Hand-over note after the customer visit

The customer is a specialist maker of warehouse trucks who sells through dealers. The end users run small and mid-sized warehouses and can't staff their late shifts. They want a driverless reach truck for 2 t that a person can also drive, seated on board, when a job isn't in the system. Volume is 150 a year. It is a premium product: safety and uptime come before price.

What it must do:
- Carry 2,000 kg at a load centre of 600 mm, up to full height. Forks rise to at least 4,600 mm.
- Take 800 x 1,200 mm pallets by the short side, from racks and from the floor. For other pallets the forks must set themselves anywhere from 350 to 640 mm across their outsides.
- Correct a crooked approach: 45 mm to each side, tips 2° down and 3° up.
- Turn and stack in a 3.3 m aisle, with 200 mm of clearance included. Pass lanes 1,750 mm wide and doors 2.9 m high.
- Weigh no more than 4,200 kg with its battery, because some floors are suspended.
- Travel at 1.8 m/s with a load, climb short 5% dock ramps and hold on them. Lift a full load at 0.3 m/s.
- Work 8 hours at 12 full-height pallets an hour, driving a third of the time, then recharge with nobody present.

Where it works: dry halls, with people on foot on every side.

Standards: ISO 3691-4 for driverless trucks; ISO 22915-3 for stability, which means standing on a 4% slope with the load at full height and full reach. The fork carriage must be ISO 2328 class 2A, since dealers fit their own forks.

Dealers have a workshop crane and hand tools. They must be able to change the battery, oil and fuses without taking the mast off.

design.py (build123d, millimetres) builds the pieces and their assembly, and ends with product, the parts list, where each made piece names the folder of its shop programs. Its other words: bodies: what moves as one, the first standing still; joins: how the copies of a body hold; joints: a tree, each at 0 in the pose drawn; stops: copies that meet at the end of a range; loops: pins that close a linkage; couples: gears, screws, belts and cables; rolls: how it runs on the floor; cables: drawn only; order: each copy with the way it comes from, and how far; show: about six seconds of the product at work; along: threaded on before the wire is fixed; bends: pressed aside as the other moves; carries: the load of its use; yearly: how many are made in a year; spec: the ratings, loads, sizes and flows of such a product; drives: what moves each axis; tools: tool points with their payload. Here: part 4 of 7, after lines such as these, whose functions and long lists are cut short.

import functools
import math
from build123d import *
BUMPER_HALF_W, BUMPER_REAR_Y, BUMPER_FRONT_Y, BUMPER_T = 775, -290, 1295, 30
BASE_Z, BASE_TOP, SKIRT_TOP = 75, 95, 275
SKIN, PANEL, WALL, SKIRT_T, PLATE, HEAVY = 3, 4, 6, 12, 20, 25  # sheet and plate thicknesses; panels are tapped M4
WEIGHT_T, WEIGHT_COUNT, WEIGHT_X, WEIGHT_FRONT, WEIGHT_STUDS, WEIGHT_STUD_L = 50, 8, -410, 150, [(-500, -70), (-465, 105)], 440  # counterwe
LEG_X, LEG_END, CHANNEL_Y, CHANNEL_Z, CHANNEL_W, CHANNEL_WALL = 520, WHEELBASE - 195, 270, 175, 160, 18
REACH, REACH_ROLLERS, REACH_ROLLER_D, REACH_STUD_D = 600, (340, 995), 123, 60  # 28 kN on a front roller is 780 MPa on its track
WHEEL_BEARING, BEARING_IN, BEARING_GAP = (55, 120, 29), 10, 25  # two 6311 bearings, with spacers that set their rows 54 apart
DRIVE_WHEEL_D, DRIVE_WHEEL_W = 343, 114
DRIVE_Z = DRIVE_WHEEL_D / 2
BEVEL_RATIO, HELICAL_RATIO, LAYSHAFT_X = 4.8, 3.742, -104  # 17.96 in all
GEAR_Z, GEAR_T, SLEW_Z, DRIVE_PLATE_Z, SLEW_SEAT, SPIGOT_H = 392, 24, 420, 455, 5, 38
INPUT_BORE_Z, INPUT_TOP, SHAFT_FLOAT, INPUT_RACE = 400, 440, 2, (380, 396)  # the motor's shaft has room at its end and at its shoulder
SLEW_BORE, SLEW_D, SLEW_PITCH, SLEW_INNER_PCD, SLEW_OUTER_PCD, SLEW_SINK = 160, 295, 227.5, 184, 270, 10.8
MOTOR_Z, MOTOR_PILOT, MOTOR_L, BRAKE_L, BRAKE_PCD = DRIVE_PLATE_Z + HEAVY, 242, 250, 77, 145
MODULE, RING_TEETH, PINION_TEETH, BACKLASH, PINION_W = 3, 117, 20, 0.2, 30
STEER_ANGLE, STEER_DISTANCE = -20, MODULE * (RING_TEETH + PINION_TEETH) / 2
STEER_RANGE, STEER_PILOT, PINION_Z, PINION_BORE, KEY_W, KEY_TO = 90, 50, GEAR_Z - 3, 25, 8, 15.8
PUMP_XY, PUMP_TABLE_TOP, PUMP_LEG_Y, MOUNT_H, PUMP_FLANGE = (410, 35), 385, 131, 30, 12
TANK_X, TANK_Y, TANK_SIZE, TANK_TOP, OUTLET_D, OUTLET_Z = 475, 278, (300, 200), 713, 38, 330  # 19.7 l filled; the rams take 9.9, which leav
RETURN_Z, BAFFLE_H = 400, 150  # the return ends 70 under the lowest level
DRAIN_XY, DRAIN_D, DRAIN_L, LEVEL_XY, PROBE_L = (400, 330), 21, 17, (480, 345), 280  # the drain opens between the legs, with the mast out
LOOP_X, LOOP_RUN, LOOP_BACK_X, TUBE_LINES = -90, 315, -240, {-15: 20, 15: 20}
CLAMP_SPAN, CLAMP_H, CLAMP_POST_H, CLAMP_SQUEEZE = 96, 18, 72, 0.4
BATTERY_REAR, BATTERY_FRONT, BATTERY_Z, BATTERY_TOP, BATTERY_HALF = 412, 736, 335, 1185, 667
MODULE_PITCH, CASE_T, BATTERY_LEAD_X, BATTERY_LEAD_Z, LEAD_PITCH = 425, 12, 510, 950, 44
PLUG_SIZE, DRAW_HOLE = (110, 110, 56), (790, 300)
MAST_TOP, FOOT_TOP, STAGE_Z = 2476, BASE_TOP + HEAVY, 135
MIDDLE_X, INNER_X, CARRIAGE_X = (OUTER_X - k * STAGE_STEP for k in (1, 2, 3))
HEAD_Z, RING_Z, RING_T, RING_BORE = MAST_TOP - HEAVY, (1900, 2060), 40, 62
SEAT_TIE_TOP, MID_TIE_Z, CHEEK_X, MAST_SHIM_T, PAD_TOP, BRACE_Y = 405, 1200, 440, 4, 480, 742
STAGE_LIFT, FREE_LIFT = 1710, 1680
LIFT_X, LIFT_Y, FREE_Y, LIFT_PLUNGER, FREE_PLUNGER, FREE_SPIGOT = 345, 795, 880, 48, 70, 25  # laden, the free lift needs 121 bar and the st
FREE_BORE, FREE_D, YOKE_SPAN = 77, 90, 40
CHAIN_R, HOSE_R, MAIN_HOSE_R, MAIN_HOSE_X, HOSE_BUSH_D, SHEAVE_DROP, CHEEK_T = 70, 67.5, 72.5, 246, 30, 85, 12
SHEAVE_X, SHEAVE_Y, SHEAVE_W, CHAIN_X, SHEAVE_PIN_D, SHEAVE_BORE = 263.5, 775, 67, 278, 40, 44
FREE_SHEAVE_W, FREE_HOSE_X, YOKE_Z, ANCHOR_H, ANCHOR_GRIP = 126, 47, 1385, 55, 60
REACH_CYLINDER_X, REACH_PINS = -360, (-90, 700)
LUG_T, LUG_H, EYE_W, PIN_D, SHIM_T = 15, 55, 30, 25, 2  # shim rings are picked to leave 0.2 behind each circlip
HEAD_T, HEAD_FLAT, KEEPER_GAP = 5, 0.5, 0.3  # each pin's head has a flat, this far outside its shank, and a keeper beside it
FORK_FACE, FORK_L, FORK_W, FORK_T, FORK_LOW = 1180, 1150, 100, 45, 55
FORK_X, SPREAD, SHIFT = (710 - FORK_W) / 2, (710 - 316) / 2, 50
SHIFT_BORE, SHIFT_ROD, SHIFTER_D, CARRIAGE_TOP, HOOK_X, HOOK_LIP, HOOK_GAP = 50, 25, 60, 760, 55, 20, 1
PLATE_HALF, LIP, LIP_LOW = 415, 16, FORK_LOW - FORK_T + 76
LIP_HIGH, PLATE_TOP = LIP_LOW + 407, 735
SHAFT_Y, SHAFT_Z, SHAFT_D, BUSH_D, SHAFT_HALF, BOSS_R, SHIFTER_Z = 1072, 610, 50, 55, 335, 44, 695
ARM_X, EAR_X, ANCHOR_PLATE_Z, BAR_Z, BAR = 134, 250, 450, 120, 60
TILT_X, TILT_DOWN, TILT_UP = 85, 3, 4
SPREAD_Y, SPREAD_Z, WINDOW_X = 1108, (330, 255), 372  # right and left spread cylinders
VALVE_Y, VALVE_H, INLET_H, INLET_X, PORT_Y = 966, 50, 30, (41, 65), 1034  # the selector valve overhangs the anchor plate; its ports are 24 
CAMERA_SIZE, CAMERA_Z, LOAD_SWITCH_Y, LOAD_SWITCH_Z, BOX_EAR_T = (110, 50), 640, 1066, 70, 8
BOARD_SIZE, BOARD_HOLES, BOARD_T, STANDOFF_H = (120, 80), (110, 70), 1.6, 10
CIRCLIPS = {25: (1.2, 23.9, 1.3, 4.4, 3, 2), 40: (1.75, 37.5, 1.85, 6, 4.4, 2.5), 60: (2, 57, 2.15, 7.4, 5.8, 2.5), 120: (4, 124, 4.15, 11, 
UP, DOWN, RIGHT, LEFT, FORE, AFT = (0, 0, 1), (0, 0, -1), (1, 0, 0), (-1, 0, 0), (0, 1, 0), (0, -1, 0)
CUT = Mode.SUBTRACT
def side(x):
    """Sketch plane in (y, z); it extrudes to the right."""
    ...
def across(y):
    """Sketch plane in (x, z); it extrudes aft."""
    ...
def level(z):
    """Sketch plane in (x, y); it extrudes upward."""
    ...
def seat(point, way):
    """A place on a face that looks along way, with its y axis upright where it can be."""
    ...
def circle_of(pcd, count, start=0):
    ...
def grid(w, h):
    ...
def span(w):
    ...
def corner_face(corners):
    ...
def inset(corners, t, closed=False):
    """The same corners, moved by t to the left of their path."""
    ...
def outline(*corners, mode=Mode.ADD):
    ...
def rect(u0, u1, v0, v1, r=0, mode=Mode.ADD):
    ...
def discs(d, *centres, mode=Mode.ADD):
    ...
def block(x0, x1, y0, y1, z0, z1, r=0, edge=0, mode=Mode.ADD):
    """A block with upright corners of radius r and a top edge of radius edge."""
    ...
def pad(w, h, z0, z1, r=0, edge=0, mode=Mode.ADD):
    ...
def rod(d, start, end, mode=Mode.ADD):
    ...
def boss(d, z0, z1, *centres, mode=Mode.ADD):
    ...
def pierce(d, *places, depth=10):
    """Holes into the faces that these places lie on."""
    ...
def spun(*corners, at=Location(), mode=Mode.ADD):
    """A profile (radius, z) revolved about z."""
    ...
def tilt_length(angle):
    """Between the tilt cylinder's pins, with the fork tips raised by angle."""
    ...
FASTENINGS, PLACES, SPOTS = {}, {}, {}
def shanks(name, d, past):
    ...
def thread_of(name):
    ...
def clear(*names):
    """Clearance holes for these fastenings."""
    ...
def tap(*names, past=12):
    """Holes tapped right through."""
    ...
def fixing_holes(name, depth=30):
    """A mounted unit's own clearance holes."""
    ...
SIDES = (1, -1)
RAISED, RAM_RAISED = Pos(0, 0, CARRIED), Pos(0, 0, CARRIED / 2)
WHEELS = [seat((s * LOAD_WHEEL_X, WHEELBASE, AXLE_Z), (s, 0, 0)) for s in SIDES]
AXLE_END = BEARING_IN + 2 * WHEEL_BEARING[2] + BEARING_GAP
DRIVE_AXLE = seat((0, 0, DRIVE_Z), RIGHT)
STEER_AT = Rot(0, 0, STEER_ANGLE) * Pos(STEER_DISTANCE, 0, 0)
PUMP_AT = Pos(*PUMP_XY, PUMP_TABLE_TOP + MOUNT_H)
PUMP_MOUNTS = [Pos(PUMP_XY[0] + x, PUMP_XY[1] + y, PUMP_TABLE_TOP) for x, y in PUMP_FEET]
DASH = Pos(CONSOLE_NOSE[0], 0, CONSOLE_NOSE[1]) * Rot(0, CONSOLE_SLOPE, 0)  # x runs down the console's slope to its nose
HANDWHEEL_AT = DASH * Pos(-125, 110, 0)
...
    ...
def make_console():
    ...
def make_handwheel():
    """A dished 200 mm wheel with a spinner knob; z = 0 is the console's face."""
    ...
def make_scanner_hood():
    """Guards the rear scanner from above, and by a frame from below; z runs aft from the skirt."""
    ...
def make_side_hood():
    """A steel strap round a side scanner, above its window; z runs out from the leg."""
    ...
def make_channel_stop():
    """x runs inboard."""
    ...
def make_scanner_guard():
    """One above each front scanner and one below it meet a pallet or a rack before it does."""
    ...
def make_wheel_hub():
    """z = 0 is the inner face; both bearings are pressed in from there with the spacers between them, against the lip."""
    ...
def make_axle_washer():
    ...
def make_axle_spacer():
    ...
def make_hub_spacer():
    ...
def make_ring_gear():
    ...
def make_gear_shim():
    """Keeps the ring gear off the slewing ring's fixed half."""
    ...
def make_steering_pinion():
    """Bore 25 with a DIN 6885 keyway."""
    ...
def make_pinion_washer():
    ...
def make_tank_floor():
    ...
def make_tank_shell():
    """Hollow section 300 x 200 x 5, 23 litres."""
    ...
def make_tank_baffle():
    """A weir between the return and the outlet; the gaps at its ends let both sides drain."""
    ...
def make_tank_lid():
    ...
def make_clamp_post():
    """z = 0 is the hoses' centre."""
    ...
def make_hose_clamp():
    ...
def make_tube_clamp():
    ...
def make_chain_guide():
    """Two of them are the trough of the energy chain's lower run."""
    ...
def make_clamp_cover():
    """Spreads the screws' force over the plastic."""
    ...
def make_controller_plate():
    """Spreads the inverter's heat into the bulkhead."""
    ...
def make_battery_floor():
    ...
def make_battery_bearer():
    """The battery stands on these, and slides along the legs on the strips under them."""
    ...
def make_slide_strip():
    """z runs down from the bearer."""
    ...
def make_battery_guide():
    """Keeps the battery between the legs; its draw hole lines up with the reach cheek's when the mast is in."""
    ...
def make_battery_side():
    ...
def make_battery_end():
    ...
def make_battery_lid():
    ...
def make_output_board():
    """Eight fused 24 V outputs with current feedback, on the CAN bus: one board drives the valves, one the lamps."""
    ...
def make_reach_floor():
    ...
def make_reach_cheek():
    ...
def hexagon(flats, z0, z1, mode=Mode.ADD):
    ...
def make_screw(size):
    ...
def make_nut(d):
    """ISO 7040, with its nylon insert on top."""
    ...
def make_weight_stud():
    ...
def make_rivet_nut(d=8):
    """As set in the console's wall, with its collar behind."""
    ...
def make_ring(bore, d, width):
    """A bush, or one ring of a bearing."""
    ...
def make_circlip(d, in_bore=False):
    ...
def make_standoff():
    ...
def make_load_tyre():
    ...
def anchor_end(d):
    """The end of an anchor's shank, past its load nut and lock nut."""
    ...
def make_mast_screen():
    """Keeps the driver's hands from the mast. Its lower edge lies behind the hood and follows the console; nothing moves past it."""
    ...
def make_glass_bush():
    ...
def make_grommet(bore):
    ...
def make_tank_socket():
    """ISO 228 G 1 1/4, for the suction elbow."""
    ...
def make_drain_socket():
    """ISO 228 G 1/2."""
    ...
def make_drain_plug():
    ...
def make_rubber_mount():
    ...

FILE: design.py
# ---------------------------------------------------------------- bought: drive unit and motors
def slew_track(gap):
    p, h, c = SLEW_PITCH / 2 + gap, 10, (DRIVE_PLATE_Z - SLEW_Z) / 2
    return [(p, 0), (p, c - h), (p + h, c), (p, c + h), (p, 2 * c)]


def make_slewing_outer_ring():
    high = DRIVE_PLATE_Z - SLEW_Z
    with BuildPart() as ring:
        spun(*slew_track(0.1), (SLEW_D / 2 - 1, high), (SLEW_D / 2 - 0.02, high - 1), (SLEW_D / 2 - 0.02, 0))
        boss(11, 0, high, *circle_of(SLEW_OUTER_PCD, 12), mode=CUT)
        boss(17.5, 0, SLEW_SINK, *circle_of(SLEW_OUTER_PCD, 12), mode=CUT)
    return ring.part


def make_slewing_inner_ring():
    high = DRIVE_PLATE_Z - SLEW_Z
    with BuildPart() as ring:
        spun(*slew_track(0), (SLEW_BORE / 2, high), (SLEW_BORE / 2, 0))
        boss(11, 0, high, *circle_of(SLEW_INNER_PCD, 12), mode=CUT)
        boss(17.5, high - SLEW_SINK, high, *circle_of(SLEW_INNER_PCD, 12), mode=CUT)
    return ring.part


def layshaft_shape(gap, mode):
    """Helical wheel at the top, bevel pinion at the foot; the teeth are not drawn."""
    r = -LAYSHAFT_X - 22.3 + 20 * gap
    spun((0, DRIVE_Z + 52 - gap), (11 + gap, DRIVE_Z + 52 - gap), (16 + gap, DRIVE_Z + 76), (16 + gap, 355 - gap), (r, 355 - gap), (r, 371 + gap), (0, 371 + gap),
         at=Pos(LAYSHAFT_X, 0, 0), mode=mode)


def output_shape(gap, mode):
    """Crown wheel and shaft, along the axle."""
    spun((0, -150 - gap), (25 + gap, -150 - gap), (25 + gap, -140 - gap), (76 + gap, -140 - gap), (76 + gap, LAYSHAFT_X - 16.6 + gap), (52, LAYSHAFT_X - 11.6 + gap),
         (30 + gap, LAYSHAFT_X - 11.6 + gap),
         (30 + gap, -50), (0, -50), at=DRIVE_AXLE, mode=mode)


def pilot_spigot(seat_d, length, place=Location()):
    """Under a flange at z = 0, with its lead-in; 0.05 under its seat."""
    r = seat_d / 2 - 0.025
    spun((0, -length), (r - 1, -length), (r, 1 - length), (r, 0), (0, 0), at=place)


def make_gearbox_housing():
    with BuildPart() as housing:
        with BuildSketch(level(348)):
            discs(228, (0, 0))
            discs(182, (LAYSHAFT_X, 0))
        extrude(amount=GEAR_Z - 348)
        pilot_spigot(SLEW_BORE, SPIGOT_H, Pos(0, 0, GEAR_Z) * Rot(180, 0, 0))  # it centres the ring gear and the slewing ring
        with BuildSketch(level(DRIVE_Z)):
            rect(-150, -62, -70, 70, 22)
        with BuildSketch(level(350)):
            rect(-172, -62, -52, 52, 22)
        loft()
        spun((0, -162), (45, -162, 4), (48, -152), (96, -150, 14), (96, -62, 10), (0, -62), at=DRIVE_AXLE)
        rod(22, (-160, 0, DRIVE_Z - 66), (-150, 0, DRIVE_Z - 66))  # drain plug
        layshaft_shape(0.1, CUT)
        output_shape(0.1, CUT)
        boss(44.2, 354.9, GEAR_Z + SPIGOT_H, mode=CUT)
        boss(60.2, INPUT_RACE[0] - 0.1, INPUT_RACE[1] + 0.1, mode=CUT)
        tap("Ring gear", past=2)
    return housing.part


def make_gearbox_layshaft():
    with BuildPart() as shaft:
        layshaft_shape(0, Mode.ADD)
    return shaft.part


def make_gearbox_output():
    with BuildPart() as shaft:
        output_shape(0, Mode.ADD)
        spun((0, -58), (68, -58), (68, -20), (35, -20), (35, -8), (0, -8), at=DRIVE_AXLE)
        tap("Drive wheel", past=4)
    return shaft.part


def keyed(d, z0, z1, gap=0, mode=Mode.ADD):
    """A shaft end with its DIN 6885 key, or the bore that takes it."""
    boss(d, z0, z1, mode=mode)
    half = KEY_W / 2 - (0.02 if mode == Mode.ADD else 0)
    block(0, d / 2 + 3 + gap, -half, half, z0, z1, mode=mode)


def make_gearbox_input():
    with BuildPart() as pinion:
        boss(44, 355, INPUT_TOP)
        boss(60, *INPUT_RACE)
        keyed(28, INPUT_BORE_Z, INPUT_TOP, 0.3, CUT)
    return pinion.part


def make_drive_wheel():
    r, w = DRIVE_WHEEL_D / 2, DRIVE_WHEEL_W / 2
    with BuildPart() as wheel:
        spun((35.05, -20), (110, -20, 6), (118, -w), (r, -w, 10), (r, w, 10), (122, w), (112, -8, 10), (35.05, -8))
        boss(13.5, -20, -8, *circle_of(100, 5), mode=CUT)
    return wheel.part


def end_shield(d, z0, z1, slots):
    """A die-cast end shield with cooling slots."""
    spun((0, z0), (d / 2, z0), (d / 2, z1, 6), (0, z1))
    with PolarLocations(d / 2, slots, 180 / slots):
        block(-7, 2, -0.022 * d, 0.022 * d, z0 + 14, z1 - 12, mode=CUT)


def tie_rods(pcd, z0, z1):
    boss(8, z0, z1, *circle_of(pcd, 4))
    boss(22, z1, z1 + 12, *circle_of(pcd, 4))


def make_drive_motor_stator():
    with BuildPart() as motor:
        pilot_spigot(MOTOR_PILOT, 5)
        boss(262, 0, 15)
        with PolarLocations(0, 4, 45):
            block(110, 167, -15, 15, 0, 15, 14)
        boss(200, 15, MOTOR_L - 65)
        end_shield(212, MOTOR_L - 65, MOTOR_L, 24)
        tie_rods(216, 15, MOTOR_L - 65)
        block(-50, 50, 80, 135, MOTOR_L - 52, MOTOR_L - 4, 6)  # terminal box
        boss(121, 30, MOTOR_L - 50, mode=CUT)
        boss(40.1, -5, MOTOR_L, mode=CUT)
        fixing_holes("Drive motor")
        boss(8, MOTOR_L - 16, MOTOR_L, *SPOTS["Brake"], mode=CUT)
    return motor.part


def make_drive_motor_rotor():
    end, shoulder = (z + SHAFT_FLOAT - MOTOR_Z for z in (INPUT_BORE_Z, INPUT_TOP))
    with BuildPart() as rotor:
        keyed(28, end, shoulder)
        boss(40, shoulder, MOTOR_L)
        boss(120, 30.2, MOTOR_L - 50.2)
        keyed(30, MOTOR_L, MOTOR_L + 41)
        boss(12, MOTOR_L + 41, MOTOR_L + BRAKE_L + 14)
    return rotor.part


def make_brake_body():
    """Flange, armature plate and coil."""
    with BuildPart() as brake:
        boss(165, 0, 11)
        boss(13, 11, 22.2, *SPOTS["Brake"])
        spun((24.5, 22.2), (82, 22.2), (82, 32), (80, 32), (80, 33), (82.5, 33), (82.5, BRAKE_L, 2), (24.5, BRAKE_L))
        boss(49, 0, 11, mode=CUT)
        fixing_holes("Brake", BRAKE_L)
    return brake.part


def make_brake_disc():
    with BuildPart() as disc:
        boss(130, 11.3, 21.9)
        boss(48, 11.3, 41)
        keyed(30, 11, 41, 0.3, CUT)
    return disc.part


def make_motor_encoder():
    """Its spider lies under the brake's screws."""
    with BuildPart() as encoder:
        boss(58, 0, 20)
        with PolarLocations(0, 3, 90):
            block(20, BRAKE_PCD / 2 + 9, -9, 9, 0, 2, 4)
        boss(12.1, 0, 16, mode=CUT)
        fixing_holes("Brake")
    return encoder.part


def make_steering_motor_case():
    with BuildPart() as motor:
        pilot_spigot(STEER_PILOT, 15)
        boss(104, 0, 10)
        with PolarLocations(0, 3):
            block(40, 79, -11, 11, 0, 10, 10)
        boss(92, 10, 85)
        end_shield(110, 85, 130, 8)
        boss(104, 130, 215)
        end_shield(110, 215, 265, 8)
        boss(58, 265, 285)  # absolute encoder
        boss(30.1, -15, 60, mode=CUT)
        boss(50.2, 19.9, 40.1, mode=CUT)
        fixing_holes("Steering motor")
    return motor.part


def make_steering_motor_shaft():
    foot = PINION_Z - MOTOR_Z
    with BuildPart() as shaft:
        keyed(PINION_BORE - 0.04, foot + 0.5, foot + PINION_W)
        boss(30, foot + PINION_W, 59)
        boss(50, 20, 40)
        boss(8, foot, foot + 22, mode=CUT)
    return shaft.part


def make_pump_motor():
    with BuildPart() as motor:
        boss(216, 0, PUMP_FLANGE)
        boss(44, 0, PUMP_FLANGE, *grid(140, 190))
        boss(200, PUMP_FLANGE, 275)
        end_shield(212, 275, 345, 24)
        tie_rods(208, PUMP_FLANGE, 275)
        block(-135, -90, 15, 85, 280, 340, 6)  # terminal box
        boss(9, 0, PUMP_FLANGE, *grid(140, 190), mode=CUT)
        boss(82.6, 0, 7, mode=CUT)  # SAE A pilot
        add([PUMP_AT.inverse() * s for s in shanks("Gear pump", 10, 4)], mode=CUT)
    return motor.part


def make_gear_pump():
    """SAE A flange; z runs down from the motor."""
    with BuildPart() as pump:
        boss(82.55, -6, 0)
        with BuildSketch():
            SlotOverall(130, 40)
            Circle(48)
        extrude(amount=14)
        pad(84, 100, 14, 120, 22, 4)
        for s in SIDES:
            rod(32, (0, s * 45, 85), (0, s * 66, 85))  # port flanges
        fixing_holes("Gear pump")
    return pump.part


# ---------------------------------------------------------------- bought: cylinders, along z
PISTON = 20


def barrel(d, bore, rod_d, start, end, room, stroke):
    """A barrel from start to end whose piston runs from room."""
    spun((0, start), (d / 2, start, 2), (d / 2, end - 22), (d / 2 + 0.01, end, 2), (rod_d / 2 + 0.05, end), (rod_d / 2 + 0.05, room + stroke + PISTON),
         (bore / 2, room + stroke + PISTON), (bore / 2, room), (0, room))


def ram(bore, rod_d, piston, end):
    spun((0, piston), (bore / 2 - 0.05, piston), (bore / 2 - 0.05, piston + PISTON), (rod_d / 2, piston + PISTON), (rod_d / 2, end), (0, end))


def eye(z, toward):
    """An eye for a clevis pin at z, with its neck."""
    rod(44, (-EYE_W / 2, 0, z), (EYE_W / 2, 0, z))
    block(-EYE_W / 2, EYE_W / 2, -16, 16, *sorted((z, z + toward)))
    rod(PIN_D, (-EYE_W / 2, 0, z), (EYE_W / 2, 0, z), CUT)


REACH_LENGTH = REACH_PINS[1] - REACH_PINS[0]


def make_reach_barrel():
    with BuildPart() as cylinder:
        barrel(60, 50, 30, 30, REACH_LENGTH - 50, 70, REACH)
        eye(0, 31)
    return cylinder.part


def make_reach_rod():
    with BuildPart() as cylinder:
        ram(50, 30, 70, REACH_LENGTH - 20)
        eye(REACH_LENGTH, -25)
    return cylinder.part


TILT_IN, TILT_OUT = tilt_length(0) - tilt_length(-TILT_DOWN), tilt_length(TILT_UP) - tilt_length(0)


def make_tilt_barrel():
    with BuildPart() as cylinder:
        barrel(65, 55, 28, 36, 125, 50, TILT_IN + TILT_OUT)
        eye(0, 37)
    return cylinder.part


def make_tilt_rod():
    with BuildPart() as cylinder:
        ram(55, 28, 50 + TILT_IN, tilt_length(0) - 18)
        eye(tilt_length(0), -22)
    return cylinder.part


LIFT_BARREL, FREE_BARREL = RING_Z[1] + RING_T + 40 - FOOT_TOP, YOKE_Z - SEAT_TIE_TOP - 20


def make_lift_barrel():
    with BuildPart() as cylinder:
        barrel(60, 52, LIFT_PLUNGER, 0, LIFT_BARREL, 230, STAGE_LIFT)
        boss(12, 0, 20, mode=CUT)
    return cylinder.part


def make_lift_ram():
    with BuildPart() as cylinder:
        ram(52, LIFT_PLUNGER, 230, HEAD_Z - FOOT_TOP)
        boss(16, HEAD_Z - FOOT_TOP - 28, HEAD_Z - FOOT_TOP, mode=CUT)
    return cylinder.part


def make_free_lift_barrel():
    """Its lug lies on the mid tie and anchors the chain."""
    low, high = (MID_TIE_Z + z - SEAT_TIE_TOP for z in (HEAVY, ANCHOR_GRIP))
    with BuildPart() as cylinder:
        block(-76, 76, -36, 0, low, high, 8)
        block(-30, 30, -CHAIN_R - 22, 0, low, high, 8)
        boss(22, low, high, (0, -CHAIN_R), mode=CUT)
        boss(FREE_D - 5, low, high, mode=CUT)
        barrel(FREE_D, FREE_BORE, FREE_PLUNGER, 0, FREE_BARREL, 50, FREE_LIFT / 2)
        boss(FREE_SPIGOT - 0.4, -15, 0)
        add([FREE_LIFTER.inverse() * s for s in shanks("Free lift barrel", 11, 0)], mode=CUT)
    return cylinder.part


def make_free_lift_ram():
    with BuildPart() as cylinder:
        ram(FREE_BORE, FREE_PLUNGER, 50, FREE_BARREL + 20)
        add([FREE_LIFTER.inverse() * s for s in shanks("Yoke", 8, 4)], mode=CUT)
    return cylinder.part


SHIFT_GROOVE = ARM_X + HEAVY


def make_shift_barrel():
    """It passes through both tilt arms, between its collar and a circlip; a flat on the collar keeps its ports in place."""
    r, shoulder, (groove, slot) = SHIFTER_D / 2, -SHIFT_GROOVE - SHIM_T, CIRCLIPS[SHIFTER_D][1:3]
    with BuildPart() as cylinder:
        barrel(SHIFTER_D - 0.05, SHIFT_BORE, SHIFT_ROD, shoulder - 8, SHIFT_GROOVE + 12, -SHIFT, 2 * SHIFT)
        spun((r - 5, SHIFT_GROOVE), (r + 5, SHIFT_GROOVE), (r + 5, SHIFT_GROOVE + 12, 2), (r - 5, SHIFT_GROOVE + 12))
        spun((groove / 2, shoulder - slot), (r + 1, shoulder - slot), (r + 1, shoulder), (groove / 2, shoulder), mode=CUT)
        block(-SHIFTER_D, -r - HEAD_FLAT, -r, r, SHIFT_GROOVE, SHIFT_GROOVE + 12, mode=CUT)
    return cylinder.part


def make_shift_rod():
    with BuildPart() as cylinder:
        ram(SHIFT_BORE, SHIFT_ROD, 0, EAR_X)
        boss(12, EAR_X - 26, EAR_X, mode=CUT)
    return cylinder.part


SPREAD_END = WINDOW_X + FORK_X - 15


def make_spread_barrel():
    with BuildPart() as cylinder:
        barrel(40, 32, 20, 0, SPREAD_END - SPREAD - 60, 150, SPREAD)
        boss(12, 0, 20, mode=CUT)
    return cylinder.part


def make_spread_rod():
    with BuildPart() as cylinder:
        ram(32, 20, 150 + SPREAD, SPREAD_END)
        boss(10, SPREAD_END - 20, SPREAD_END, mode=CUT)
    return cylinder.part


def make_fork():
    """ISO 2328 class 2A. The origin is at the heel, on the face and the blade's top."""
    back, low, high, half = 0.2 - FORK_T, LIP_LOW - FORK_LOW, LIP_HIGH - FORK_LOW, FORK_W / 2
    lip = back - LIP - 0.6
    with BuildPart() as fork:
        with BuildSketch(side(-half)):
            outline((back, -FORK_T, 55), (600, -FORK_T), (FORK_L, -30), (FORK_L, 0), (0, 0, 20), (0, high + 40, 12), (back, high + 40))
            outline((back, high), (back, high + 25), (lip - 14, high + 25, 8), (lip - 14, high - 13), (lip, high - 13), (lip, high))
            outline((back + 10, low - 0.5), (lip, low - 0.5), (lip, low + 13), (lip - 14, low + 13), (lip - 14, low - 24, 8), (back + 10, low - 24))
        extrude(amount=FORK_W)
        for s in SIDES:
            block(*sorted((s * 32, s * half)), lip - 15, back, low - 25, low + 14, mode=CUT)  # the lower hook passes the loading notch
        with BuildSketch(level(-FORK_T)):
            for s in SIDES:
                outline((s * half, FORK_L - 70), (s * half, FORK_L), (s * 22, FORK_L))
        extrude(amount=FORK_T, mode=CUT)
        rod(12, (0, FORK_L - 60, -14), (0, FORK_L, -14), CUT)  # tip sensor
        rod(15.5, (0, FORK_L - 6, -14), (0, FORK_L, -14), CUT)
        for s in SIDES:  # its cable leaves by a slanting drilling into a groove in the blade's edge
            rod(8, (0, FORK_L - 55, -14), (s * (half + 5), FORK_L - 165, -14), CUT)
            block(*sorted((s * (half - 5), s * half)), 40, FORK_L - 135, -17, -11, mode=CUT)
    return fork.part


def make_tip_sensor():
    with BuildPart() as sensor:
        boss(12, -42, -6)
        boss(15, -6, -2)  # the collar seats in a counterbore
    return sensor.part


# ---------------------------------------------------------------- bought: units on a flange at z = 0
def flanged(name, w, h, depth, r=4, grip=4):
    """A case w by h on a flange that takes its fixing holes."""
    xs, ys = zip(*SPOTS[name])
    rim = 1.6 * thread_of(name)[0]
    block(min(-w / 2, min(xs) - rim), max(w / 2, max(xs) + rim), min(-h / 2, min(ys) - rim), max(h / 2, max(ys) + rim), 0, grip, 3)
    pad(w, h, grip, depth, r, min(r / 2, 3))
    fixing_holes(name)


def ribs(count, pitch, length, z0, z1):
    with GridLocations(pitch, 0, count, 1):
        block(-1.5, 1.5, -length / 2, length / 2, z0, z1)


def sockets(count, pitch, y, z):
    """A row of keyed M12 sockets."""
    spots = [((k - (count - 1) / 2) * pitch, y) for k in range(count)]
    boss(14, z, z + 10, *spots)
    boss(9, z + 3, z + 10, *spots, mode=CUT)


def make_inverter():
    with BuildPart() as unit:
        flanged("Inverter", 236, 226, 70, 10, 10)
        boss(16, 70, 88, *[(x, -80) for x in range(-98, 99, 28)])  # B+, B-, and three phases for each motor
        block(-60, 60, 70, 98, 70, 90, 4)
    return unit.part


def make_main_contactor():
    with BuildPart() as unit:
        flanged("Main contactor", 62, 100, 66, 8)
        boss(14, 66, 84, (-16, 28), (16, 28))
    return unit.part


def make_main_fuse():
    with BuildPart() as unit:
        flanged("Main fuse", 80, 36, 28)
        boss(12, 28, 44, *span(60))
        pad(48, 18, 28, 36, 2)
    return unit.part


def make_valve_block():
    with BuildPart() as unit:
        flanged("Valve block", 206, 90, 90, 3, 10)
        with GridLocations(64, 0, 3, 1):
            rod(36, (0, -92, 50), (0, 92, 50))  # proportional solenoids
        boss(22, 90, VALVE_PORT_H, *[(x, y) for x in (-72, -24, 24, 72) for y in (-20, 20)])
        knob = seat(LOWERING_SPOT, FORE)
        spun((0, -70), (8, -70), (8, -14), (13, -14), (13, 0, 2), (0, 0), at=knob)  # hand lowering valve
        add(knob * Solid.extrude(corner_face(circle_of(8 / math.cos(math.pi / 6), 6)), (0, 0, -8)), mode=CUT)
        pierce(14, Pos(*PRESSURE_SPOT, VALVE_PORT_H), depth=14)  # ISO 9974 M14 x 1.5, in the lift line
    return unit.part

def make_pressure_sensor():
    with BuildPart() as sensor:
        spun((0, -12), (7, -12), (7, 0), (9.5, 0), (9.5, 36, 2), (6, 36), (6, 46), (0, 46))
        hexagon(19, 0, 9)
    return sensor.part


def make_selector_valve():
    """It stands round the chain's anchor. The inlets look up, as do the shift ports; the tilt and spread ports look down."""
    with BuildPart() as unit:
        block(-110, 110, 19, PORT_Y - VALVE_Y + 18, 0, VALVE_H, 3)
        block(INLET_X[0] - 11, INLET_X[1] + 13, -33, 22, 0, INLET_H, 3)
        for s in SIDES:
            block(*sorted((s * 105, s * 140)), -16, 40, 0, 8, 5)
        for x in (-98, -68, 95):
            rod(26, (x, -19, 30), (x, 19, 30))  # coils
        fixing_holes("Selector valve")
    return unit.part


def make_oil_filter():
    """Return filter, sunk in the tank, with its down tube."""
    with BuildPart() as unit:
        with BuildSketch():
            SlotOverall(136, 36)
            Circle(52)
        extrude(amount=8)
        spun((0, -230), (39, -230, 15), (39, 0), (44, 8), (44, 50), (47, 50), (47, 66, 8), (0, 70))
        boss(32, RETURN_Z - TANK_TOP - 8, -225)
        rod(28, (0, -62, 30), (0, 62, 30))
        fixing_holes("Oil filter")
    return unit.part


def make_filler_cap():
    with BuildPart() as unit:
        spun((0, -70), (23, -70), (24, 0), (44, 0), (44, 4), (22, 4), (22, 36), (30, 36), (30, 62, 8), (0, 64))
        boss(5, -PROBE_L, -70)  # dipstick
        fixing_holes("Filler cap")
    return unit.part


def make_level_sensor():
    with BuildPart() as sensor:
        spun((0, -PROBE_L), (5, -PROBE_L, 2), (5, -12), (8, -12), (8, 0), (11, 0), (11, 24, 2), (6, 24), (6, 34), (0, 34))
        hexagon(22, 0, 9)
    return sensor.part


def make_horn():
    with BuildPart() as unit:
        flanged("Horn", 30, 30, 20)
        spun((0, 20), (37, 20, 5), (37, 44, 5), (14, 46), (12, 50), (0, 50))
    return unit.part


def make_battery_plug():
    with BuildPart() as unit:
        flanged("Battery plug", *PLUG_SIZE, 5, 5)
        block(-40, 40, 10, PLUG_SIZE[1] / 2, 14, 46, mode=CUT)
    return unit.part


def make_battery_socket():
    """The battery's half, with the handle that pulls it; its origin is the plug's."""
    w, length, high = PLUG_SIZE
    with BuildPart() as unit:
        block(-39.9, 39.9, 10.1, length / 2, 14.1, 45.9)
        block(-w / 2, w / 2, length / 2, length / 2 + 80, 4, high, 5, 3)
        block(-45, 45, length / 2 + 50, length / 2 + 64, high, high + 42, 3, 2)
        block(-35, 35, length / 2, length / 2 + 80, high, high + 30, mode=CUT)
    return unit.part


def make_safety_relay():
    with BuildPart() as unit:
        flanged("Safety relay", 80, 45, 58, 2)
        with GridLocations(20, 30, 4, 2):
            block(-6, 6, -5, 5, 58, 62)
    return unit.part


def make_steering_contactor():
    with BuildPart() as unit:
        flanged("Steering contactor", 56, 40, 55, 6)
        boss(10, 55, 68, *span(30))
    return unit.part


def make_fuse_box():
    with BuildPart() as unit:
        flanged("Fuse box", 150, 90, 80, 6)
    return unit.part


def make_steering_controller():
    with BuildPart() as unit:
        flanged("Steering controller", 150, 126, 50, 8)
        sockets(5, 26, -40, 50)
    return unit.part


def make_converter():
    with BuildPart() as unit:
        flanged("Converter", 170, 116, 45)
        ribs(11, 14, 104, 45, 62)
    return unit.part


def make_fan():
    with BuildPart() as unit:
        pad(120, 120, 0, 25, 6)
        boss(114, 0, 25, mode=CUT)
        boss(44, 0, 23)
        with PolarLocations(0, 4, 45):
            block(20, 59, -2, 2, 0, 3)
        with PolarLocations(0, 7):
            add(Pos(38, 0, 13) * Rot(35, 0, 0) * Solid.make_box(35, 24, 1.5, Plane((-18.5, -12, 0))))
        fixing_holes("Fan")
    return unit.part


def make_battery_module():
    """Five prismatic cells with their links."""
    with BuildPart() as unit:
        pad(420, 270, 0, 8, 4)
        pad(372, 266, 8, 470, 6)
        with GridLocations(74.4, 0, 4, 1):
            block(-1.5, 1.5, -140, 140, 440, 470, mode=CUT)
        boss(20, 470, 482, *[(k * 74.4, y) for k in range(-2, 3) for y in (-90, 90)])
        for k in range(4):
            y = 90 if k % 2 else -90
            block((k - 2) * 74.4 - 14, (k - 1) * 74.4 + 14, y - 14, y + 14, 478, 484, 6)
        fixing_holes("Battery module")
    return unit.part


def make_battery_manager():
    with BuildPart() as unit:
        flanged("Battery manager", 240, 170, 90, 6)
        boss(16, 90, 106, *grid(180, 100))
    return unit.part


def make_computer():
    with BuildPart() as unit:
        flanged("Computer", 180, 150, 55)
        ribs(13, 13, 96, 55, 70)
        sockets(6, 26, -62, 55)
    return unit.part


def make_safety_controller():
    with BuildPart() as unit:
        flanged("Safety controller", 112, 100, 85, 2)
        with GridLocations(22, 76, 5, 2):
            block(-9, 9, -7, 7, 85, 97)
    return unit.part


def make_network_switch():
    with BuildPart() as unit:
        flanged("Network switch", 92, 80, 40)
        for y in (-18, 18):
            sockets(4, 20, y, 40)
    return unit.part


def make_small_sensor(name):
    """A sealed block with one socket."""
    with BuildPart() as unit:
        flanged(name, abs(SPOTS[name][0][0]) * 2 - 16, 36, 24)
        sockets(1, 0, 0, 24)
    return unit.part


def make_steering_switch():
    with BuildPart() as unit:
        flanged("Steering switch", 24, 24, 22)
        block(-9, 9, 0, 49, 14, 30, 3)
    return unit.part


def make_draw_wire(name):
    with BuildPart() as unit:
        flanged(name, 66, 60, 60, 10)
        boss(14, 60, 70, WIRE_OUTLET)
    return unit.part


def make_low_scanner():
    """A 270 degree scanner, standing along y."""
    with BuildPart() as unit:
        block(-25, 25, -43, 43, 0, 4, 3)
        block(-25, 25, 0, 30, 4, 56, 4)
        spun((0, 0), (24, 0), (21, 30, 3), (0, 30), at=seat((0, 0, 31), AFT))
        fixing_holes("Rear scanner", 4)
    return unit.part


def make_navigation_scanner():
    with BuildPart() as unit:
        flanged("Navigation scanner", 130, 150, 95, 14)
        boss(70, 95, 102, (0, -20))
    return unit.part


def make_scanner_head():
    with BuildPart() as unit:
        spun((0, 102), (46, 102), (46, 172, 4), (0, 176), at=Pos(0, -20, 0))
    return unit.part


def make_radio_box():
    with BuildPart() as unit:
        flanged("Radio box", 346, 130, 105, 8)
        spun((0, 105), (42, 105), (36, 128, 6), (0, 130), at=Pos(-60, 0, 0))
    return unit.part


def make_box_aerial():
    with BuildPart() as unit:
        flanged("Box aerial", 200, 76, 78, 6)
    return unit.part


def make_aerial():
    with BuildPart() as unit:
        spun((0, -22), (6, -22), (6, 0), (13, 0), (13, 22), (7, 40), (5, 205, 2), (0, 205))
    return unit.part


def make_beacon():
    with BuildPart() as unit:
        spun((0, 0), (58, 0), (58, 4), (42, 4), (42, 30), (39, 30), (35, 110, 20), (0, 112))
        fixing_holes("Beacon")
    return unit.part


def make_indicator():
    """A round green lamp on a stud; it looks along x."""
    with BuildPart() as unit:
        spun((0, -22), (6, -22), (6, 0), (11, 0), (11, 14), (0, 14))
        spun((0, -26), (16, -26, 6), (24, 8), (24, 20, 8), (0, 26), at=seat((0, 0, 27), RIGHT))
    return unit.part


def lamp_body(length, high):
    """A case between the cheeks of a lamp bracket; it looks along x."""
    with BuildSketch(across(LAMP_W / 2)) as section:
        rect(-25, length, -high / 2, high / 2, 7)
    extrude(section.sketch, amount=LAMP_W, dir=AFT)
    for s in SIDES:
        rod(6, (0, s * (LAMP_W / 2 - 12), 0), (0, s * LAMP_W / 2, 0), CUT)


def make_line_projector():
    with BuildPart() as unit:
        lamp_body(42, 44)
        rod(30, (42, -26, 0), (42, 26, 0))
    return unit.part


def make_spot_lamp():
    with BuildPart() as unit:
        lamp_body(25, 44)
        spun((0, 24), (22, 24), (31, 36), (31, 46, 3), (0, 50), at=seat((0, 0, 0), RIGHT))
    return unit.part


def make_obstacle_camera():
    with BuildPart() as unit:
        lamp_body(40, 50)
        for y in (-18, 18):
            rod(22, (40, y, 0), (44, y, 0))
    return unit.part


def make_rear_projector():
    """It looks along x."""
    with BuildPart() as unit:
        with BuildSketch(across(REAR_LAMP_W / 2)):
            rect(-16, 18, -22, 22, 7)
        extrude(amount=REAR_LAMP_W)
        rod(24, (16, -62, 0), (16, 62, 0))
        for s in SIDES:
            rod(6, (0, s * (REAR_LAMP_W / 2 - 12), 0), (0, s * REAR_LAMP_W / 2, 0), CUT)
    return unit.part


def make_sounder():
    with BuildPart() as unit:
        flanged("Sounder", 50, 40, 125)
        spun((0, -45), (42, -45, 12), (45, 15), (64, 45), (64, 52), (56, 52), (24, 25), (20, 60, 8), (0, 62), at=seat((0, 0, 160), FORE))
    return unit.part


def make_screen():
    with BuildPart() as unit:
        pad(240, 172, 0, 4, 4)
        pad(166, 110, 3, 4, 2, mode=CUT)
        pad(192, 128, -38, 0, 4)
        fixing_holes("Screen")
    return unit.part


def make_speaker():
    with BuildPart() as unit:
        flanged("Speaker", 84, 90, 30, 6)
        with GridLocations(0, 11, 1, 6):
            block(-28, 28, -2, 2, 27, 30, mode=CUT)
    return unit.part


def make_door_handle():
    with BuildPart() as unit:
        flanged("Door handle", 16, 88, 28, 5)
        pad(20, 66, 4, 19, mode=CUT)
    return unit.part


def make_service_port():
    with BuildPart() as unit:
        flanged("Service port", 24, 78, 10, 3)
        with GridLocations(0, 24, 1, 3):
            block(-4, 4, -8, 8, 3, 10, mode=CUT)
    return unit.part


def button_stem():
    boss(22, -18, 0)
    boss(30, 0, 8)


def make_stop_button():
    with BuildPart() as unit:
        button_stem()
        spun((0, 8), (11, 8), (11, 22), (20, 24), (20, 36, 6), (0, 39))
    return unit.part


def make_stop_collar():
    with BuildPart() as collar:
        boss(60, 0, COLLAR_T)
        boss(BUTTON_HOLE, 0, COLLAR_T, mode=CUT)
    return collar.part


def make_push_button():
    with BuildPart() as unit:
        button_stem()
        spun((0, 8), (12, 8), (12, 15, 2), (0, 15))
    return unit.part


def make_selector():
    with BuildPart() as unit:
        button_stem()
        pad(7, 26, 8, 26, 2, 1)
    return unit.part


def make_panel_socket():
    with BuildPart() as unit:
        button_stem()
        boss(46, 0, 3)
        boss(16, 0, 8, mode=CUT)
    return unit.part


def make_contact_block():
    with BuildPart() as unit:
        boss(30, -PANEL - 12, -PANEL)
        pad(30, 40, -48, -PANEL - 12, 2)
        boss(22, -20, -PANEL, mode=CUT)
    return unit.part


def make_charging_plate():
    with BuildPart() as unit:
        pad(260, 170, 0, 12, 8)
        with GridLocations(0, 64, 1, 2):
            block(-100, 100, -20, 20, 12, 20, 4, 2)
        fixing_holes("Charging plate")
    return unit.part


def along_bumper(inner, outer, half):
    """A band all round the bumper, from inner to outer on the base plate's edge and as high as twice half."""
    path = bumper_plan(outer - BUMPER_T)
    return Solid.extrude(level(EDGE_Z - half) * corner_face([*path, *inset(path, outer - inner)[::-1]]), (0, 0, 2 * half))


def make_edge_rail():
    """C section, bent to the bumper's plan; the screws' heads lie inside it."""
    t, depth, half = EDGE_RAIL_T, EDGE_RAIL_DEPTH, EDGE_RAIL_H / 2
    with BuildPart() as rail:
        add(along_bumper(0, depth, half))
        add([along_bumper(t, depth - 2, half - t), along_bumper(t, depth + 1, half - t - 2)], mode=CUT)
        clear("Edge rail")
    return rail.part


def make_contact_edge():
    """Its foot snaps behind the rail's lips, and nothing pierces it."""
    t, depth, half = EDGE_RAIL_T, EDGE_RAIL_DEPTH, EDGE_RAIL_H / 2
    with BuildPart() as edge:
        add(along_bumper(0, BUMPER_T, 25))
        rims = [e for face in edge.faces().filter_by(Plane.XY) for e in face.edges()]
        fillet([e for e in rims if corner_face(bumper_plan(-BUMPER_T + 5)).distance_to(Vector(e.center().X, e.center().Y, 0)) > 15], 14)
        add(along_bumper(-1, depth, half), mode=CUT)
        add([along_bumper(depth - 3, depth + 1, half - t - 2), along_bumper(depth - 4, depth - 2, half - t - 1.2)])
    return edge.part


def make_junction_box():
    """Its ear lies behind the fork plate, and its front 25 behind the forks' faces; z runs aft."""
    with BuildPart() as unit:
        block(-33, 45, -80, 80, 0, BOX_EAR_T, 4)
        block(39, 204, -225, 85, -36, 44, 5, 2)
        block(203, 205, -226, 86, -22, -20, mode=CUT)  # the lid's seam
        for y in (-210, -180, 40, 70):
            for z in (-29, -6):
                rod(6, (204, y, z), (206, y, z))  # the lid's screws
        for x in (89, 169):
            rod(20, (x, 85, -1), (x, 89, -1))  # blanked glands
        fixing_holes("Junction box")
    return unit.part


def make_pallet_camera():
    """Its flange lies behind the fork plate, and it looks through; z runs aft."""
    with BuildPart() as unit:
        pad(146, CAMERA_SIZE[1], 0, 4, 3)
        pad(*CAMERA_SIZE, -32, 0, 8)
        boss(24, -35, -32, *span(60))
        fixing_holes("Pallet camera")
    return unit.part


def make_load_switch():
    """It looks along z, and its socket points sideways."""
    with BuildPart() as unit:
        flanged("Load switch", 54, 36, 24)
        boss(12, 24, 25, *span(24))
        rod(14, (-37, 9, 14), (-27, 9, 14))
        rod(9, (-37, 9, 14), (-30, 9, 14), CUT)
    return unit.part


def make_display():
    with BuildPart() as unit:
        pad(134, 110, 0, 6, 8, 1)
        pad(100, 84, 5, 6, 3, mode=CUT)
        fixing_holes("Display")
    return unit.part


def make_lever_module():
    """Four fingertip levers: lift, reach, tilt and shift; beside them the direction rocker and the horn button."""
    with BuildPart() as unit:
        flanged("Lever module", 150, 70, 26, 10)
        with GridLocations(35, 0, 4, 1):
            block(-8, 8, -7, 7, 26, 72, 4, 3)
        block(-50, -10, -31, -15, 26, 34, 3, 2)
        boss(18, 26, 32, (35, -22))
    return unit.part


def make_steering_sensor_case():
    with BuildPart() as unit:
        spun((0, -45), (22, -45), (22, 0), (40, 0), (40, 4), (20, 4), (20, 10), (7.55, 10), (7.55, 0.1), (16.1, 0.1), (16.1, -9.1), (0, -9.1))
        fixing_holes("Steering sensor")
    return unit.part


def make_steering_sensor_shaft():
    with BuildPart() as shaft:
        spun((0, -9), (16, -9), (16, 0), (7.5, 0), (7.5, 28), (3, 28), (3, 14), (0, 14))
        block(6, 8, -6, 6, 13.9, 28, mode=CUT)
    return shaft.part


def make_pedal_base():
    with BuildPart() as unit:
        block(-18, 130, -42, 42, 0, 4, 6)
        for s in SIDES:
            block(-14, 14, *sorted((s * 35.2, s * 42)), 4, PEDAL_PIVOT + 10)
        rod(10, (0, -42, PEDAL_PIVOT), (0, 42, PEDAL_PIVOT))
        block(22, 44, -20, 20, 4, 22, 3)  # sensor and return springs
        fixing_holes("Pedal")
    return unit.part


def make_pedal_tread():
    with BuildPart() as tread:
        with Locations(Pos(0, 0, PEDAL_PIVOT) * Rot(0, -28, 0)):
            rod(22, (0, -35, 0), (0, 35, 0))
            block(0, 150, -35, 35, 3, 11, 6)
            rod(10.1, (0, -35, 0), (0, 35, 0), CUT)
    return tread.part


def make_presence_switch():
    with BuildPart() as unit:
        flanged("Presence switch", 110, 100, 20, 30)
    return unit.part


SEAT_RAIL = 30


def make_seat():
    """It faces the console, toward -x; the origin is under its slides."""
    with BuildPart() as chair:
        with BuildSketch(across(225)):
            outline((-280, SEAT_RAIL + 20, 30), (330, SEAT_RAIL + 20, 60), (375, 510, 40), (285, 515, 40), (240, 128, 45), (-280, 145, 45))
        extrude(amount=450)
        ends = chair.edges().group_by(Axis.Y)
        fillet(ends[0] + ends[-1], 24)
        block(-220, 260, -195, 195, SEAT_RAIL, SEAT_RAIL + 22, 20)
        for s in SIDES:
            block(-200, 175, s * 170 - 18, s * 170 + 18, 0, SEAT_RAIL)
        add([SEAT_AT.inverse() * s for s in shanks("Seat", 8, 4)], mode=CUT)
    return chair.part


# ---------------------------------------------------------------- assembly
def at(places, part):
    return [place * part for place in places]


def both(part):
    """A right-hand plate, and the same plate on the left."""
    box = part.bounding_box()
    return [part, Pos(-box.min.X - box.max.X, 0, 0) * part]


def rails(x, y, z):
    return [Pos(s * x, y, z) * Rot(0, 0, 90 * s) for s in SIDES]


def raised(parts):
    return [RAISED * part for part in parts]


def screw_places(name):
    return [LIFTED.get(name, Location()) * place for place in FASTENINGS[name][1]]


def all_screws(size):
    return [place * make_screw(size) for name in FASTENINGS if FASTENINGS[name][0] == size for place in screw_places(name)]


def unit(name, part):
    return at([LIFTED.get(name, Location()) * place for place in PLACES[name]], part)


PINION_AT = STEER_AT * Rot(0, 0, 180 / PINION_TEETH)
BEARINGS = [place * Pos(0, 0, BEARING_IN + k * (WHEEL_BEARING[2] + BEARING_GAP)) for place in WHEELS for k in (0, 1)]
SPACERS = [place * Pos(0, 0, BEARING_IN + WHEEL_BEARING[2]) for place in WHEELS]
BUSH_L = 30
SHEAVE_BUSHES = [place * Pos(0, 0, z) for place, w in zip((*MAIN_SHEAVES, FREE_SHEAVE), (SHEAVE_W, SHEAVE_W, FREE_SHEAVE_W)) for z in (1, w - 1 - BUSH_L)]
SHAFT_BUSHES = [RAISED * seat((s * x, SHAFT_Y, SHAFT_Z), (s, 0, 0)) for x in (CARRIAGE_X - HEAVY, EAR_X) for s in SIDES]
FLIPPED = Rot(180, 0, 0)
ANCHOR_PINS = [place * seat((0, 0, anchor_end(d) + 6), AFT) for d, (places, _) in ANCHORS.items() for place in places]
WEIGHT_NUTS = [Pos(x, y, BASE_TOP + WEIGHT_COUNT * WEIGHT_T) for x, y in WEIGHT_STUDS]


def under_anchors(d, drop=0):
    places, grip = ANCHORS[d]
    return [place * Pos(0, 0, -grip - drop) * FLIPPED for place in places]


if __name__ == "__main__":
    assembly = Compound(children=[
        make_base_plate(),  # Base plate-1
        make_skirt(),  # Skirt-1
        *both(make_leg()),  # Leg
        *both(make_leg_cap()),  # Leg cap
        *at([Plane((s * LEG_X, CHANNEL_Y, CHANNEL_Z), (0, 0, -s), FORE).location for s in SIDES], make_reach_channel()),  # Reach channel
        *both(make_axle_plate()),  # Axle plate
        *both(make_fender()),  # Fender
        *at(WHEELS, make_stub_axle()),  # Stub axle
        make_cross_member(),  # Cross member-1
        make_deck(),  # Deck-1
        make_bulkhead(),  # Bulkhead-1
        make_right_web(),  # Right web-1
        make_left_web(),  # Left web-1
        make_drive_plate(),  # Drive plate-1
        *at([Pos(PUMP_XY[0], PUMP_XY[1] + s * PUMP_LEG_Y, 0) for s in SIDES], make_pump_leg()),  # Pump leg
        make_pump_table(),  # Pump table-1
        *at(WEIGHTS, make_counterweight()),  # Counterweight
        *at([Pos(x, y, BASE_Z + 2) for x, y in WEIGHT_STUDS], make_weight_stud()),  # Weight stud
        make_shelf(),  # Shelf-1
        *at(LEDGES, make_ledge()),  # Ledge
        make_sill_strip(),  # Sill strip-1
        make_pillar(),  # Pillar-1
        make_pillar_backing(),  # Pillar backing-1
        make_right_wall(),  # Right wall-1
        make_left_wall(),  # Left wall-1
        make_rear_post(),  # Rear post-1
        make_post_strip(),  # Post strip-1
        make_cabinet(),  # Cabinet-1
        make_cabinet_floor(),  # Cabinet floor-1
        make_roof_band(),  # Roof band-1
        make_roof_beam(),  # Roof beam-1
        make_roof_plate(),  # Roof plate-1
        make_scanner_post(),  # Scanner post-1
        make_post_flange(),  # Post flange-1
        make_scanner_platform(),  # Scanner platform-1
        *at(LAMP_BRACKETS, make_lamp_bracket()),  # Lamp bracket
        *both(make_projector_ear()),  # Projector ear
        make_armrest(),  # Armrest-1
        *at(SCREEN_TABS, make_screen_tab()),  # Screen tab
        make_console_post(),  # Console post-1
        DASH * make_console_arm(),  # Console arm-1
        make_right_shell(),  # Right shell-1
        make_left_shell(),  # Left shell-1
        make_side_panel(),  # Side panel-1
        make_hood(),  # Hood-1
        make_hood_front(),  # Hood front-1
        make_hood_back(),  # Hood back-1
        make_door(),  # Door-1
        make_motor_cover(),  # Motor cover-1
        make_seat_plate(),  # Seat plate-1
        make_tank_hatch(),  # Tank hatch-1
        make_floor_plate(),  # Floor plate-1
        make_pedal_plate(),  # Pedal plate-1
        make_floor_mat(),  # Floor mat-1
        make_sill_tread(),  # Sill tread-1
        make_knee_panel(),  # Knee panel-1
        make_knee_stay(),  # Knee stay-1
        make_console(),  # Console-1
        *at(RIVETS, make_rivet_nut()),  # Rivet nut M8
        HANDWHEEL_AT * make_handwheel(),  # Handwheel-1
        *unit("Scanner hood", make_scanner_hood()),  # Scanner hood

        *unit("Side hood", make_side_hood()),  # Side hood
        *unit("Channel stop", make_channel_stop()),  # Channel stop
        *at(GUARDS, make_scanner_guard()),  # Scanner guard
        *at(WHEELS, make_wheel_hub()),  # Wheel hub
        *at(WHEELS, make_load_tyre()),  # Load tyre
        *at(BEARINGS, make_ring(WHEEL_BEARING[0], 78, WHEEL_BEARING[2])),  # Wheel bearing inner ring
        *at(BEARINGS, make_ring(78.1, WHEEL_BEARING[1], WHEEL_BEARING[2])),  # Wheel bearing outer ring
        *at(SPACERS, make_axle_spacer()),  # Axle spacer
        *at(SPACERS, make_hub_spacer()),  # Hub spacer
        *at([place * Pos(0, 0, BEARING_IN - 4.05) for place in WHEELS], make_circlip(WHEEL_BEARING[1], in_bore=True)),  # Hub circlip
        *at([place * Pos(0, 0, AXLE_END) for place in WHEELS], make_axle_washer()),  # Axle washer
        Pos(0, 0, SLEW_Z) * make_slewing_outer_ring(),  # Slewing outer ring-1
        Pos(0, 0, SLEW_Z) * make_slewing_inner_ring(),  # Slewing inner ring-1
        Pos(0, 0, GEAR_Z) * Rot(0, 0, STEER_ANGLE) * make_ring_gear(),  # Ring gear-1
        Pos(0, 0, GEAR_Z + GEAR_T) * make_gear_shim(),  # Gear shim-1
        make_gearbox_housing(),  # Gearbox housing-1
        make_gearbox_input(),  # Gearbox input-1
        make_gearbox_layshaft(),  # Gearbox layshaft-1
        make_gearbox_output(),  # Gearbox output-1
        DRIVE_AXLE * make_drive_wheel(),  # Drive wheel-1
        *unit("Drive motor", make_drive_motor_stator()),  # Drive motor stator
        *unit("Drive motor", make_drive_motor_rotor()),  # Drive motor rotor
        *unit("Brake", make_brake_body()),  # Brake body
        *unit("Brake", make_brake_disc()),  # Brake disc
        PLACES["Brake"][0] * Pos(0, 0, BRAKE_L) * make_motor_encoder(),  # Motor encoder-1
        *unit("Steering motor", make_steering_motor_case()),  # Steering motor case
        PINION_AT * Pos(0, 0, MOTOR_Z) * make_steering_motor_shaft(),  # Steering motor shaft-1
        PINION_AT * Pos(0, 0, PINION_Z) * make_steering_pinion(),  # Steering pinion-1
        PINION_AT * Pos(0, 0, PINION_Z - 4) * make_pinion_washer(),  # Pinion washer-1
        *unit("Steering switch", make_steering_switch()),  # Steering switch
        *at(PUMP_MOUNTS, make_rubber_mount()),  # Rubber mount
        *at([place * Pos(0, 0, MOUNT_H + PUMP_FLANGE) for place in PUMP_MOUNTS], make_nut(8)),  # Nut M8
        PUMP_AT * make_pump_motor(),  # Pump motor-1
        *unit("Gear pump", make_gear_pump()),  # Gear pump
        *unit("Tank floor", make_tank_floor()),  # Tank floor
        *unit("Tank floor", make_tank_shell()),  # Tank shell
        *unit("Tank floor", make_tank_baffle()),  # Tank baffle
        make_tank_lid(),  # Tank lid-1
        TANK_SOCKET * make_tank_socket(),  # Tank socket-1
        DRAIN * make_drain_socket(),  # Drain socket-1
        DRAIN * Pos(0, 0, DRAIN_L) * make_drain_plug(),  # Drain plug-1
        LEVEL_SENSOR * make_level_sensor(),  # Level sensor-1
        *at([TUBE_CLAMP, HOSE_CLAMPS[2]], make_clamp_post()),  # Clamp post
        *at([place * turn for place in HOSE_CLAMPS for turn in (FLIPPED, Location())], make_hose_clamp()),  # Hose clamp
        *at([TUBE_CLAMP * FLIPPED, TUBE_CLAMP], make_tube_clamp()),  # Tube clamp
        *at([*HOSE_CLAMPS, TUBE_CLAMP], make_clamp_cover()),  # Clamp cover
        *at([Pos(LOOP_X + x, 0, 0) for x, _ in span(CLAMP_SPAN + 25)], make_chain_guide()),  # Chain guide
        *unit("Oil filter", make_oil_filter()),  # Oil filter
        *unit("Filler cap", make_filler_cap()),  # Filler cap
        *unit("Valve block", make_valve_block()),  # Valve block
        PRESSURE_PORT * make_pressure_sensor(),  # Pressure sensor-1
        make_controller_plate(),  # Controller plate-1
        *unit("Inverter", make_inverter()),  # Inverter
        *unit("Main contactor", make_main_contactor()),  # Main contactor
        *unit("Main fuse", make_main_fuse()),  # Main fuse
        *unit("Horn", make_horn()),  # Horn
        *unit("Battery plug", make_battery_plug()),  # Battery plug
        *unit("Battery plug", make_battery_socket()),  # Battery socket
        *unit("Safety relay", make_safety_relay()),  # Safety relay
        *unit("Steering contactor", make_steering_contactor()),  # Steering contactor
        *unit("Fuse box", make_fuse_box()),  # Fuse box
        *unit("Steering controller", make_steering_controller()),  # Steering controller
        *unit("Converter", make_converter()),  # Converter
        *unit("Fan", make_fan()),  # Fan
        make_battery_floor(),  # Battery floor-1
        *both(make_battery_bearer()),  # Battery bearer
        *both(make_battery_guide()),  # Battery guide
        *unit("Slide strip", make_slide_strip()),  # Slide strip
        *at([Pos(0, y, 0) for y in (0, BATTERY_FRONT - BATTERY_REAR - CASE_T)], make_battery_side()),  # Battery side
        *both(make_battery_end()),  # Battery end
        make_battery_lid(),  # Battery lid-1
        *unit("Battery module", make_battery_module()),  # Battery module
        *unit("Battery manager", make_battery_manager()),  # Battery manager
        *at([place * Pos(0, 0, STANDOFF_H) for place in BOARDS], make_output_board()),  # Output board
        *at(STANDOFFS, make_standoff()),  # Standoff
        *unit("Computer", make_computer()),  # Computer
        *unit("Safety controller", make_safety_controller()),  # Safety controller
        *unit("Network switch", make_network_switch()),  # Network switch
        *unit("Inertial sensor", make_small_sensor("Inertial sensor")),  # Inertial sensor
        *unit("Screen", make_screen()),  # Screen
        *unit("Speaker", make_speaker()),  # Speaker
        *unit("Door handle", make_door_handle()),  # Door handle
        *unit("Service port", make_service_port()),  # Service port
        *at([place * Pos(0, 0, COLLAR_T) for place in STOP_PLACES], make_stop_button()),  # Emergency stop
        *at(STOP_PLACES, make_stop_collar()),  # Stop collar
        BUTTONS[1] * make_push_button(),  # Stop button-1
        BUTTONS[2] * make_push_button(),  # Start button-1
        *at(BUTTONS[3:6], make_selector()),  # Selector
        BUTTONS[6] * make_push_button(),  # Reset button-1
        BUTTONS[7] * make_panel_socket(),  # Pendant socket-1
        *at(CONTACT_BLOCKS, make_contact_block()),  # Contact block
        *unit("Navigation scanner", make_navigation_scanner()),  # Navigation scanner
        *unit("Navigation scanner", make_scanner_head()),  # Scanner head
        *unit("Radio box", make_radio_box()),  # Radio box
        AERIAL * make_aerial(),  # Aerial-1
        *unit("Box aerial", make_box_aerial()),  # Box aerial
        *unit("Beacon", make_beacon()),  # Beacon
        *at(INDICATORS, make_indicator()),  # Indicator
        *at([place * Pos(0, 0, -WALL) * FLIPPED for place in (*INDICATORS, AERIAL)], make_nut(12)),  # Nut M12
        *at(LAMPS[:2], make_line_projector()),  # Line projector
        LAMPS[2] * make_spot_lamp(),  # Spot lamp-1
        LAMPS[3] * make_obstacle_camera(),  # Obstacle camera-1
        REAR_LAMP * make_rear_projector(),  # Rear projector-1
        *unit("Sounder", make_sounder()),  # Sounder
        *unit("Rear scanner", make_low_scanner()),  # Rear scanner
        *unit("Side scanner", make_low_scanner()),  # Side scanner
        *unit("Front scanner", make_low_scanner()),  # Front scanner
        *unit("Charging plate", make_charging_plate()),  # Charging plate
        make_edge_rail(),  # Edge rail-1
        make_contact_edge(),  # Contact edge-1
        SEAT_AT * make_seat(),  # Seat-1
        make_mast_screen(),  # Mast screen-1
        *at(GLASS_BUSHES, make_glass_bush()),  # Glass bush
        *unit("Display", make_display()),  # Display
        *unit("Lever module", make_lever_module()),  # Lever module
        *at(GROMMETS[14], make_grommet(14)),  # Grommet D14
        *at(GROMMETS[18], make_grommet(18)),  # Grommet D18
        *at(GROMMETS[26], make_grommet(26)),  # Grommet D26
        *at(GROMMETS[42], make_grommet(42)),  # Grommet D42
        HANDWHEEL_AT * make_steering_sensor_case(),  # Steering sensor-1
        HANDWHEEL_AT * make_steering_sensor_shaft(),  # Steering sensor shaft-1
        *unit("Pedal", make_pedal_base()),  # Pedal
        *unit("Pedal", make_pedal_tread()),  # Pedal tread
        *unit("Presence switch", make_presence_switch()),  # Presence switch
        make_reach_floor(),  # Reach floor-1
        *both(make_reach_cheek()),  # Reach cheek
